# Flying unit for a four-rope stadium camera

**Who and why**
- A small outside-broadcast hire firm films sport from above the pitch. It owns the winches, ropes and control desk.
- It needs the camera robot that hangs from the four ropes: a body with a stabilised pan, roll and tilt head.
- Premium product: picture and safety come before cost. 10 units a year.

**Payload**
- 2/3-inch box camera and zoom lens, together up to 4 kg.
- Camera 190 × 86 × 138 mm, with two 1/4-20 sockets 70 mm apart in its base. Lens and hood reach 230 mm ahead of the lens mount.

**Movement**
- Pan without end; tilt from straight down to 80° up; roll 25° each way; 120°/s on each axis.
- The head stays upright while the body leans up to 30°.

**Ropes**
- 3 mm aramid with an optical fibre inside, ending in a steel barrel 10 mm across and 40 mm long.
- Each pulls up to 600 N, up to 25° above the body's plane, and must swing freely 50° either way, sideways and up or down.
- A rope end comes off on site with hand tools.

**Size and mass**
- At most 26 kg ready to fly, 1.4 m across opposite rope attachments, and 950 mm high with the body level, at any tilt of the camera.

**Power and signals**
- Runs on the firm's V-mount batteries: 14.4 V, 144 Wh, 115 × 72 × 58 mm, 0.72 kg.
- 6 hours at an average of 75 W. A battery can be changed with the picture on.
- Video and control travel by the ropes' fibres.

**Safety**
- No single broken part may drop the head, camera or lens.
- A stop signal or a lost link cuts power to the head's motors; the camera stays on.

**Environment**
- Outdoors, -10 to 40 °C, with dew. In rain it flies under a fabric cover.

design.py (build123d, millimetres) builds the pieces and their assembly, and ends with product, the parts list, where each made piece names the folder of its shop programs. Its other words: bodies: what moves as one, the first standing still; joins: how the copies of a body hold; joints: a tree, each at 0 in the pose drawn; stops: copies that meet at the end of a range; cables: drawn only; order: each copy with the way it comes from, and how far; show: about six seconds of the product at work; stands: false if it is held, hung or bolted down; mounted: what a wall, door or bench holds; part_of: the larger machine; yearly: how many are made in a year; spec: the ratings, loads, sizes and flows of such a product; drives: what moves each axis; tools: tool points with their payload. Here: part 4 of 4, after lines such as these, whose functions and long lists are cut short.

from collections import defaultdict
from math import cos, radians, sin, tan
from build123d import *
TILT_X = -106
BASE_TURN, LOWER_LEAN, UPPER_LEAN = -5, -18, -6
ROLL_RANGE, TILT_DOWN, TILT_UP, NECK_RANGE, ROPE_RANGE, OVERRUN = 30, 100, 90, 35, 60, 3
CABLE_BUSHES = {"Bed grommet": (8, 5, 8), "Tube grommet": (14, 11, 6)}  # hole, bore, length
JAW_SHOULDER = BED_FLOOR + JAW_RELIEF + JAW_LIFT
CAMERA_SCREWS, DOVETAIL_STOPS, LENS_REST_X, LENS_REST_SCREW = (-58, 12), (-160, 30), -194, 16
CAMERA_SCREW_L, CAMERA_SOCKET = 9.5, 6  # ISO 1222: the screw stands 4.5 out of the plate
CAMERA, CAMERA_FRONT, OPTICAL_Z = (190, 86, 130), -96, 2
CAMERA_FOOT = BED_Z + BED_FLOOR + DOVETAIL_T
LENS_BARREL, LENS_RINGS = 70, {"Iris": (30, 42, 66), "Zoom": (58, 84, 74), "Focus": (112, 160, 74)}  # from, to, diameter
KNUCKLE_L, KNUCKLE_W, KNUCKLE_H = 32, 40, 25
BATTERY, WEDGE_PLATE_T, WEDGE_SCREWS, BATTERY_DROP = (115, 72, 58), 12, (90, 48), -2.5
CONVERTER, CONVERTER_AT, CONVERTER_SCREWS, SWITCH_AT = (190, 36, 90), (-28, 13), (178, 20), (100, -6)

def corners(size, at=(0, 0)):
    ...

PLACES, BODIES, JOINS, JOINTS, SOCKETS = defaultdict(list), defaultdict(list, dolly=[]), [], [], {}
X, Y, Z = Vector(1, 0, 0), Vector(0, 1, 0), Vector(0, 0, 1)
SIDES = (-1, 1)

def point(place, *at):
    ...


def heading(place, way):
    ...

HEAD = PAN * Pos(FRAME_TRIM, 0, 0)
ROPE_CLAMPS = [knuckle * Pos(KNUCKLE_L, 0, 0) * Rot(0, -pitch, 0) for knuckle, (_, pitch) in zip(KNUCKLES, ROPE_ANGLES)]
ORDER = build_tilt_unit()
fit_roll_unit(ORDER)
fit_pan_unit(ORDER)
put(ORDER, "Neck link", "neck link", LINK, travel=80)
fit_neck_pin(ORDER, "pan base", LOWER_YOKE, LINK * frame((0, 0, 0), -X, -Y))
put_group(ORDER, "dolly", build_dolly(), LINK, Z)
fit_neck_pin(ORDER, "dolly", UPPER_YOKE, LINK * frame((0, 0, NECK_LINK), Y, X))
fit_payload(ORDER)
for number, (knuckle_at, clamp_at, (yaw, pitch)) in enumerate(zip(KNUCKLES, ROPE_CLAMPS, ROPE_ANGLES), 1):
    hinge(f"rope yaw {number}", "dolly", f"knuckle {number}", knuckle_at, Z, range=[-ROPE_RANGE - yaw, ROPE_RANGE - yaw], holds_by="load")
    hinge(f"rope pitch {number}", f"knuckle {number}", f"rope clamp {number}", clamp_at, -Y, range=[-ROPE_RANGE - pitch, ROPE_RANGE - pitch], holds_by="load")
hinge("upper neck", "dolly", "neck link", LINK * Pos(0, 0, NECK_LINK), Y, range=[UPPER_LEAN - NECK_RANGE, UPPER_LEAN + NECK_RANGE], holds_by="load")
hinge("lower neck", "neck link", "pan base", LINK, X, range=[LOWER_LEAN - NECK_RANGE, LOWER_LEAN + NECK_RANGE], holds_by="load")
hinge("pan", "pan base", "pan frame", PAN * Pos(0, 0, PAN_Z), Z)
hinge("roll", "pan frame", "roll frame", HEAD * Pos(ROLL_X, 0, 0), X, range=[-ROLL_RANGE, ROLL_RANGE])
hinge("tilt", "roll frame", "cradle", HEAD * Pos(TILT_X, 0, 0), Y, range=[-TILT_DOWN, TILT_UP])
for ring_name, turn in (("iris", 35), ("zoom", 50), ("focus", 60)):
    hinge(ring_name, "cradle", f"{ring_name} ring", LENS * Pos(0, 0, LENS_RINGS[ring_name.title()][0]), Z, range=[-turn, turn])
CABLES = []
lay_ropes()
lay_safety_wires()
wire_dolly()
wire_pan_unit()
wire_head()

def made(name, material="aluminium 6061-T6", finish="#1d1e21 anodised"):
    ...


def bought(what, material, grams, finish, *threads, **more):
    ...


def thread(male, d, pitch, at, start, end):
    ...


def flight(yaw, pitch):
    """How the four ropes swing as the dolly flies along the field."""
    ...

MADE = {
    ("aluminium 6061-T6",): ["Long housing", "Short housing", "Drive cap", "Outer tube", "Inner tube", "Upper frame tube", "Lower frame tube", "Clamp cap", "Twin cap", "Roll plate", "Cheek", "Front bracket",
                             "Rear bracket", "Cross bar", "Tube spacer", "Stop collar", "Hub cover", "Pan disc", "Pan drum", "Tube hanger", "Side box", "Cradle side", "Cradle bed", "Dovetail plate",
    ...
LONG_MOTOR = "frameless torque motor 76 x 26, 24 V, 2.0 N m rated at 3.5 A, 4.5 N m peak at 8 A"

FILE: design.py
SHORT_MOTOR = "frameless torque motor 76 x 8, 24 V, 0.65 N m rated at 2.2 A, 1.6 N m peak at 5.3 A"
DRIVE_BEARING, NECK_BEARING = "ball bearing 61807-2RS, 35 x 47 x 7", "flanged ball bearing F6901-2RS, stainless, 12 x 24 x 6"
SLIP_RING, SMALL_SLIP_RING = "capsule slip ring 22 x 52 without flange, 24 ways of 2 A and 3G-SDI", "capsule slip ring 12.5 x 26 without flange, 6 ways of 2 A and 3G-SDI"
FIBRE_COUPLER, PLUNGER = "weatherproof push-pull coupler for one single-mode fibre", "self-clinching spring plunger, pin 6, stroke 10"
DAMPER = "hydraulic rotary vane damper, adjustable, 90 degrees"
BOX_CAMERA = "2/3-inch broadcast box camera with B4 clamp ring, 12 V 24 W"
ZOOM_LENS = "2/3-inch B4 wide zoom lens with 12 V servo gearmotors and their amplifiers, set by 2.5 to 7.5 V"
WEDGE_PLATE = "V-mount battery plate with latch and sprung contacts, 12 A"
AL, STEEL, BLACK = "aluminium 6061-T6", "stainless steel 304", "black plastic"
STANDARD = {
    "Cap screw M2.5x6": "ISO4762 M2.5x6", "Cap screw M3x10": "ISO4762 M3x10", "Cap screw M3x16": "ISO4762 M3x16", "Cap screw M3x25": "ISO4762 M3x25", "Cap screw M4x12": "ISO4762 M4x12",
    "Cap screw M4x5": "ISO4762 M4x5", "Cap screw M4x16": "ISO4762 M4x16", "Cap screw M4x20": "ISO4762 M4x20", "Cap screw M5x25": "ISO4762 M5x25", "Button screw M2.5x4": "ISO7380 M2.5x4",
    "Button screw M3x6": "ISO7380 M3x6", "Button screw M3x8": "ISO7380 M3x8", "Button screw M4x6": "ISO7380 M4x6", "Button screw M4x8": "ISO7380 M4x8", "Button screw M3x16": "ISO7380 M3x16",
    "Countersunk screw M4x12": "ISO10642 M4x12", "Set screw M4x6": "ISO4026 M4x6", "Set screw M5x12": "ISO4026 M5x12", "Stop screw": "ISO4762 M4x6", "Tapping screw": "TAPPING 2.9x9.5",
    "Lock nut M6": "ISO7040 M6", "Lock nut M10": "ISO7040 M10", "Dowel": "ISO2338 3x6",
    "Switch nut": "ISO4035 M16x1", "Socket nut": "ISO4035 M10x0.75",  # fine-pitch panel nuts that come with the switch and the socket
    "E-clip": "DIN6799 5", "Clinch nut": "CLINCH M4", "Board standoff": "STANDOFF M3x12", "Skid standoff": "STANDOFF M3x22",
}

product = {
    "name": "Cable-suspended stadium camera robot, flying unit",
    "yearly": 10,
    "part_of": "four-winch cable camera system",
    "stands": False,
    "mounted": ["Load frame-1"],
    "pieces": {
        **{name: entry for kind, names in MADE.items() for piece in names for name, entry in made(piece, *kind).items()},
        **{name: {"bought": size, "finish": "stainless steel"} for name, size in STANDARD.items()},
        "Rivet": {"bought": "RIVET 4x2.4", "material": "aluminium 5052-H32", "finish": "black paint"},
        "Long stator": bought(LONG_MOTOR, "electrical steel M270-35A", 450, "copper"),
        "Long rotor": bought(LONG_MOTOR, "steel C45", 125, "steel"),
        "Short stator": bought(SHORT_MOTOR, "electrical steel M270-35A", 195, "copper"),
        "Short rotor": bought(SHORT_MOTOR, "steel C45", 45, "steel"),
        "Drive bearing outer ring": bought(DRIVE_BEARING, "bearing steel 100Cr6", 19, "steel"),
        "Drive bearing inner ring": bought(DRIVE_BEARING, "bearing steel 100Cr6", 10, "steel"),
        "Neck bearing outer ring": bought(NECK_BEARING, "stainless steel 420", 8, "steel"),
        "Neck bearing inner ring": bought(NECK_BEARING, "stainless steel 420", 4, "steel"),
        "Wave spring": bought("wave spring washer for a 47 mm bearing, free height 3, 120 N at 1.5", "spring steel", 2, "steel", flexible=True),
        "Encoder ring": bought("magnetic code ring for absolute encoder, 54 mm, 2 mm poles, for a gap of 0.4 to 1", "stainless steel 430", 18, "steel"),
        "Encoder head": bought("absolute encoder read head, 19 bit, SPI, 3.3 V", "FR4", 2, "green plastic"),
        "Slip ring": bought(SLIP_RING, AL, 42, "aluminium"),
        "Tilt slip ring": bought(SMALL_SLIP_RING, "PBT-GF30", 7, BLACK),
        "Tilt slip ring rotor": bought(SMALL_SLIP_RING, "PBT-GF30", 3, BLACK),
        "Slip ring sleeve": bought("rubber bush 18 x 12.5 x 20", "rubber EPDM", 3, "black rubber"),
        "Slip ring rotor": bought(SLIP_RING, "PBT-GF30", 9, BLACK),
        "Stop buffer": bought("rubber cap for an M4 socket head, 9 x 5", "rubber EPDM", 0.2, "black rubber"),
        "Damper": bought(DAMPER, AL, 200, "brass"),
        "Damper knob": bought(DAMPER, "PA6", 2, BLACK),
        "Damper vane": bought(DAMPER, STEEL, 38, "steel"),
        "Tether terminal": bought("small eye bolt M6 x 8, eye 10", STEEL, 11, "stainless steel", thread(True, 6, 1, (0, 0), 0, -8)),
        "Yaw bolt": bought("shoulder screw ISO 7379 8 x 25, M6", STEEL, 16, "stainless steel", thread(True, 6, 1, (0, 0), -KNUCKLE_H, -KNUCKLE_H - 11)),
        "Pitch bolt": bought("shoulder screw ISO 7379 8 x 40, M6", STEEL, 22, "stainless steel", thread(True, 6, 1, (0, 0), -KNUCKLE_W, -KNUCKLE_W - 11)),
        "Arm pin": bought("grooved clevis pin 6 x 42", STEEL, 10, "stainless steel"),
        "Tube plug": bought("ribbed end plug for tube 18 x 2", "LDPE", 1, BLACK, flexible=True),
        "P-clip": bought("rubber-lined P-clip for 18 mm tube", AL, 3, "#1d1e21 paint"),
        "Bus plug": bought("latching keyed plug and board socket, 8 ways, 3 mm pitch, 8.5 A", "PA6", 2, BLACK),
        "Motor plug": bought("latching keyed plug and board socket, 3 ways, 3 mm pitch, 8.5 A", "PA6", 1, BLACK),
        "Signal plug": bought("latching keyed plug and board socket, 6 ways, 1.25 mm pitch, 1 A", "PA6", 0.5, "white plastic"),
        "Lens plug": bought("latching keyed plug and board socket, 8 ways, 1.25 mm pitch, 1 A", "PA6", 0.5, "white plastic"),
        "Coax plug": bought("push-pull coax plug DIN 1.0/2.3, 75 ohm", "brass C360", 3, "chrome"),
        "Camera power plug": bought("angled latching plug XLR, 4 ways, 10 A", "PA6", 15, BLACK),
        "Camera video plug": bought("angled plug BNC, 75 ohm", "brass C360", 15, "chrome"),
        "Video socket": bought("bulkhead coax coupler, 75 ohm, M10 neck", "brass C360", 18, "chrome", thread(True, 10, 0.75, (0, 0), 0, -10)),
        "Fibre coupler": bought(FIBRE_COUPLER, AL, 6, "#1d1e21 paint"),
        "Fibre plug": bought(FIBRE_COUPLER, "PA6", 2, BLACK),
        "Vent plug": bought("membrane vent for a 5 mm hole", "PA6", 0.4, BLACK),
        "Plunger": bought(PLUNGER, AL, 4, "#1d1e21 paint"),
        "Plunger pin": bought(PLUNGER, STEEL, 7, "#1d1e21 paint"),
        "Power plug": bought("keyed plug and board socket XT30, 15 A", "PA6", 2, "yellow plastic"),
        "Video reclocker": bought("3G-SDI reclocker module, 12 V 1 W", "FR4", 25, "steel"),
        "Lock knob": bought("fluted knob with long hub and M5 x 18 stud with nylon patch", "PA6-GF30", 10, BLACK, thread(True, 5, 0.8, (0, 0), 0, -18)),
        "Disc spring": bought("stack of five disc springs 10 x 5.2 x 0.5, free height 3.75, 330 N at 3", "stainless spring steel 301", 1, "steel"),
        "Jaw screw": bought("shoulder screw 5 x 8, M4", STEEL, 4, "stainless steel", thread(True, 4, 0.7, (0, 0), -JAW_SHOULDER, -JAW_SHOULDER - 8)),
        "Camera screw": bought("camera screw 1/4-20 x 3/8 inch", STEEL, 4, "stainless steel", thread(True, 6.35, 1.27, (0, 0), 0, -CAMERA_SCREW_L)),
        "Mount clamp": bought(BOX_CAMERA, AL, 40, "steel"),
        "Camera": bought(BOX_CAMERA, AL, 1500, "#2a2c30 paint",
                         *[thread(False, 6.35, 1.27, (x - CAMERA_FRONT, 0), CAMERA_FOOT - OPTICAL_Z, CAMERA_FOOT - OPTICAL_Z + CAMERA_SOCKET) for x in CAMERA_SCREWS]),
        "Lens": bought(ZOOM_LENS, AL, 1500, "#1d1e21 paint"),
        "Front glass": bought(ZOOM_LENS, "glass", 60, "#16283c plastic"),
        **{f"{name} ring": bought(ZOOM_LENS, AL, grams, BLACK) for name, grams in zip(LENS_RINGS, (30, 70, 130))},
        "Lens hood": bought("clamp-on lens hood, 80 mm", "PC", 100, BLACK),
        "Battery": bought("V-mount lithium-ion battery 14.4 V 10 Ah 144 Wh, with protection and thermistor", "PC-ABS", 720, "#3c3a48 plastic"),
        "Wedge plate": bought(WEDGE_PLATE, "PA6-GF30", 70, BLACK, *[thread(False, 3, 0.5, p, -WEDGE_PLATE_T, 9 - WEDGE_PLATE_T) for p in corners(WEDGE_SCREWS)]),
        "Fibre converter": bought("fibre converter for 3G-SDI, CAN and two contact closures, four single-mode ports, 12 V 8 W", AL, 380, "aluminium", *[thread(False, 3, 0.5, p, 0, 7) for p in corners(CONVERTER_SCREWS)]),
        "Main switch": bought("rotary main switch 48 V DC 20 A, M16 neck", "PA6", 25, "#b89a20 plastic", thread(True, 16, 1, (0, 0), 0, -12)),
        "Service socket": bought("push-pull panel socket with its cap, M10 neck", "brass C360", 35, "chrome", thread(True, 10, 0.75, (0, 0), 0, -10)),
        **{name: bought(f"cable grommet for a {hole} mm hole, {length} long", "rubber EPDM", 0.5, "black rubber") for name, (hole, _, length) in CABLE_BUSHES.items()},
        **{name: bought("cable tie 4 x 120, weatherproof", "PA6", 0.5, BLACK, flexible=True) for name in ("Cable tie", "Harness tie")},
        "Rope ferrule": bought("barrel-and-spike socket 10 x 40, set on the 12 kN aramid rope by its maker, with the fibre led through", STEEL, 20, "#1d1e21 paint"),
        "Lens pad": bought("self-adhesive rubber strip 10 x 2", "rubber EPDM", 1, "black rubber"),
        "Battery contact": bought(WEDGE_PLATE, "brass C360", 1, "brass"),
        "Fibre grommet": bought("grommet for an 11 mm hole", "rubber EPDM", 0.5, "black rubber"),
        "Harness grommet": bought("grommet for a 16 mm hole", "rubber EPDM", 1, "black rubber"),
    },
    "bodies": BODIES,
    "joins": JOINS,

    "joints": JOINTS,
    "stops": [{"joint": joint, "at": lean + s * NECK_RANGE, "between": ["Neck link-1", f"Neck buffer-{k}"]} for k, joint, lean in ((1, "lower neck", LOWER_LEAN), (2, "upper neck", UPPER_LEAN)) for s in SIDES],
    "drives": [  # pan, roll and tilt are direct
        {"joint": "pan", "by": ["Long stator-2", "Long rotor-2"], "rated": 2, "peak": 4.5, "speed": 120},
        {"joint": "roll", "by": ["Long stator-1", "Long rotor-1"], "rated": 2, "peak": 4.5, "speed": 120},
        {"joint": "tilt", "by": ["Short stator-1", "Short rotor-1"], "rated": 1.3, "peak": 3.2, "speed": 120},
        *[{"joint": name.lower(), "by": ["Lens-1", f"{name} ring-1"], "rated": 0.15, "peak": 0.4, "speed": 100} for name in LENS_RINGS],
    ],
    # There is no tool flange: the payload is the camera and lens that are drawn, slid on their dovetail until they balance within 6 mm of this point
    "tools": [{"on": "Lens-1", "at": point(HEAD, TILT_X, 0, 0), "payload_kg": 4}],
    # Rails, from two pairs of batteries in series through diodes and the main switch: 28.8 V for the drives, by a 15 A blade fuse and two stop relays in series;
    # 12 V, 5 A from the power board's converter, by a 5 A blade fuse of its own; 3.3 V on each board. All four motors at their peaks take 354 W: 12.3 A, or 14.8 A from flat batteries.
    # The bus (two cores of 28.8 V, one of 12 V, three returns, CAN) runs from the power board through the platform sensor, the pan slip ring and the pan driver to the stabiliser.
    # The slip ring's leads are spliced to it: 8 ways for 28.8 V, 4 for 12 V, 10 for the returns, 2 for CAN. The reclocker's lead (12 V, 0.1 A) leaves the lower splice.
    # At the stabiliser it branches: right tilt driver, then camera sensor; and roll driver, left tilt driver, tilt slip ring, then camera (12 V, 3 A with the lens).
    # Each motor (8 A peak on pan and roll, 5.3 A on tilt) and its encoder have a lead each to their own driver. The stabiliser's lens port sets iris, zoom and focus, and reads them back.
    # Video goes by coax from the camera through tilt slip ring, reclocker and pan slip ring to the fibre converter (12 V, 0.7 A), and on through the ropes' fibres.
    # The stop buttons at the desk and the winches open the converter's two contact closures, as loss of light does; each feeds one stop relay's coil, with no controller between.
    # The head has no brakes or fans. Its boxes are sealed and all boards varnished; camera, lens, batteries and the dolly's vents are open, and in rain it flies under covers.
    "cables": CABLES,
    "order": ORDER,
    "show": [
        {"move": {"tilt": -35, "pan": 50, "zoom": 35, "focus": 30, **flight(18, 10)}, "seconds": 1.2},
        {"move": {"pan": 200, "tilt": -95, "iris": 20}, "seconds": 1.8},
        {"move": {"pan": 360, "tilt": 20, "roll": 25, "zoom": -35, "focus": -30, "upper neck": 8, "lower neck": -10, **flight(-18, -10)}, "seconds": 1.8},
        {"move": {"roll": -25, "tilt": -15, "upper neck": -8, "lower neck": 6}, "seconds": 0.9},
        {"move": {"roll": 0, "tilt": 0, "zoom": 0, "focus": 0, "iris": 0, "upper neck": 0, "lower neck": 0, **flight(0, 0)}, "seconds": 0.7},
    ],
    "spec": {"grams": 24300, "volts": 28.8, "watts": 75, "run_hours": 6, "use": "outdoor", "celsius": [-10, 40],
             "loads": [{"on": f"Rope clamp-{k}", "newtons": 600, "way": heading(clamp, X)} for k, clamp in enumerate(ROPE_CLAMPS, 1)]
             + [{"on": "Pan disc-1", "newtons": 1000, "way": [0, 0, -1]}]},  # all that four such ropes lift at 25 degrees, hung on the neck
}
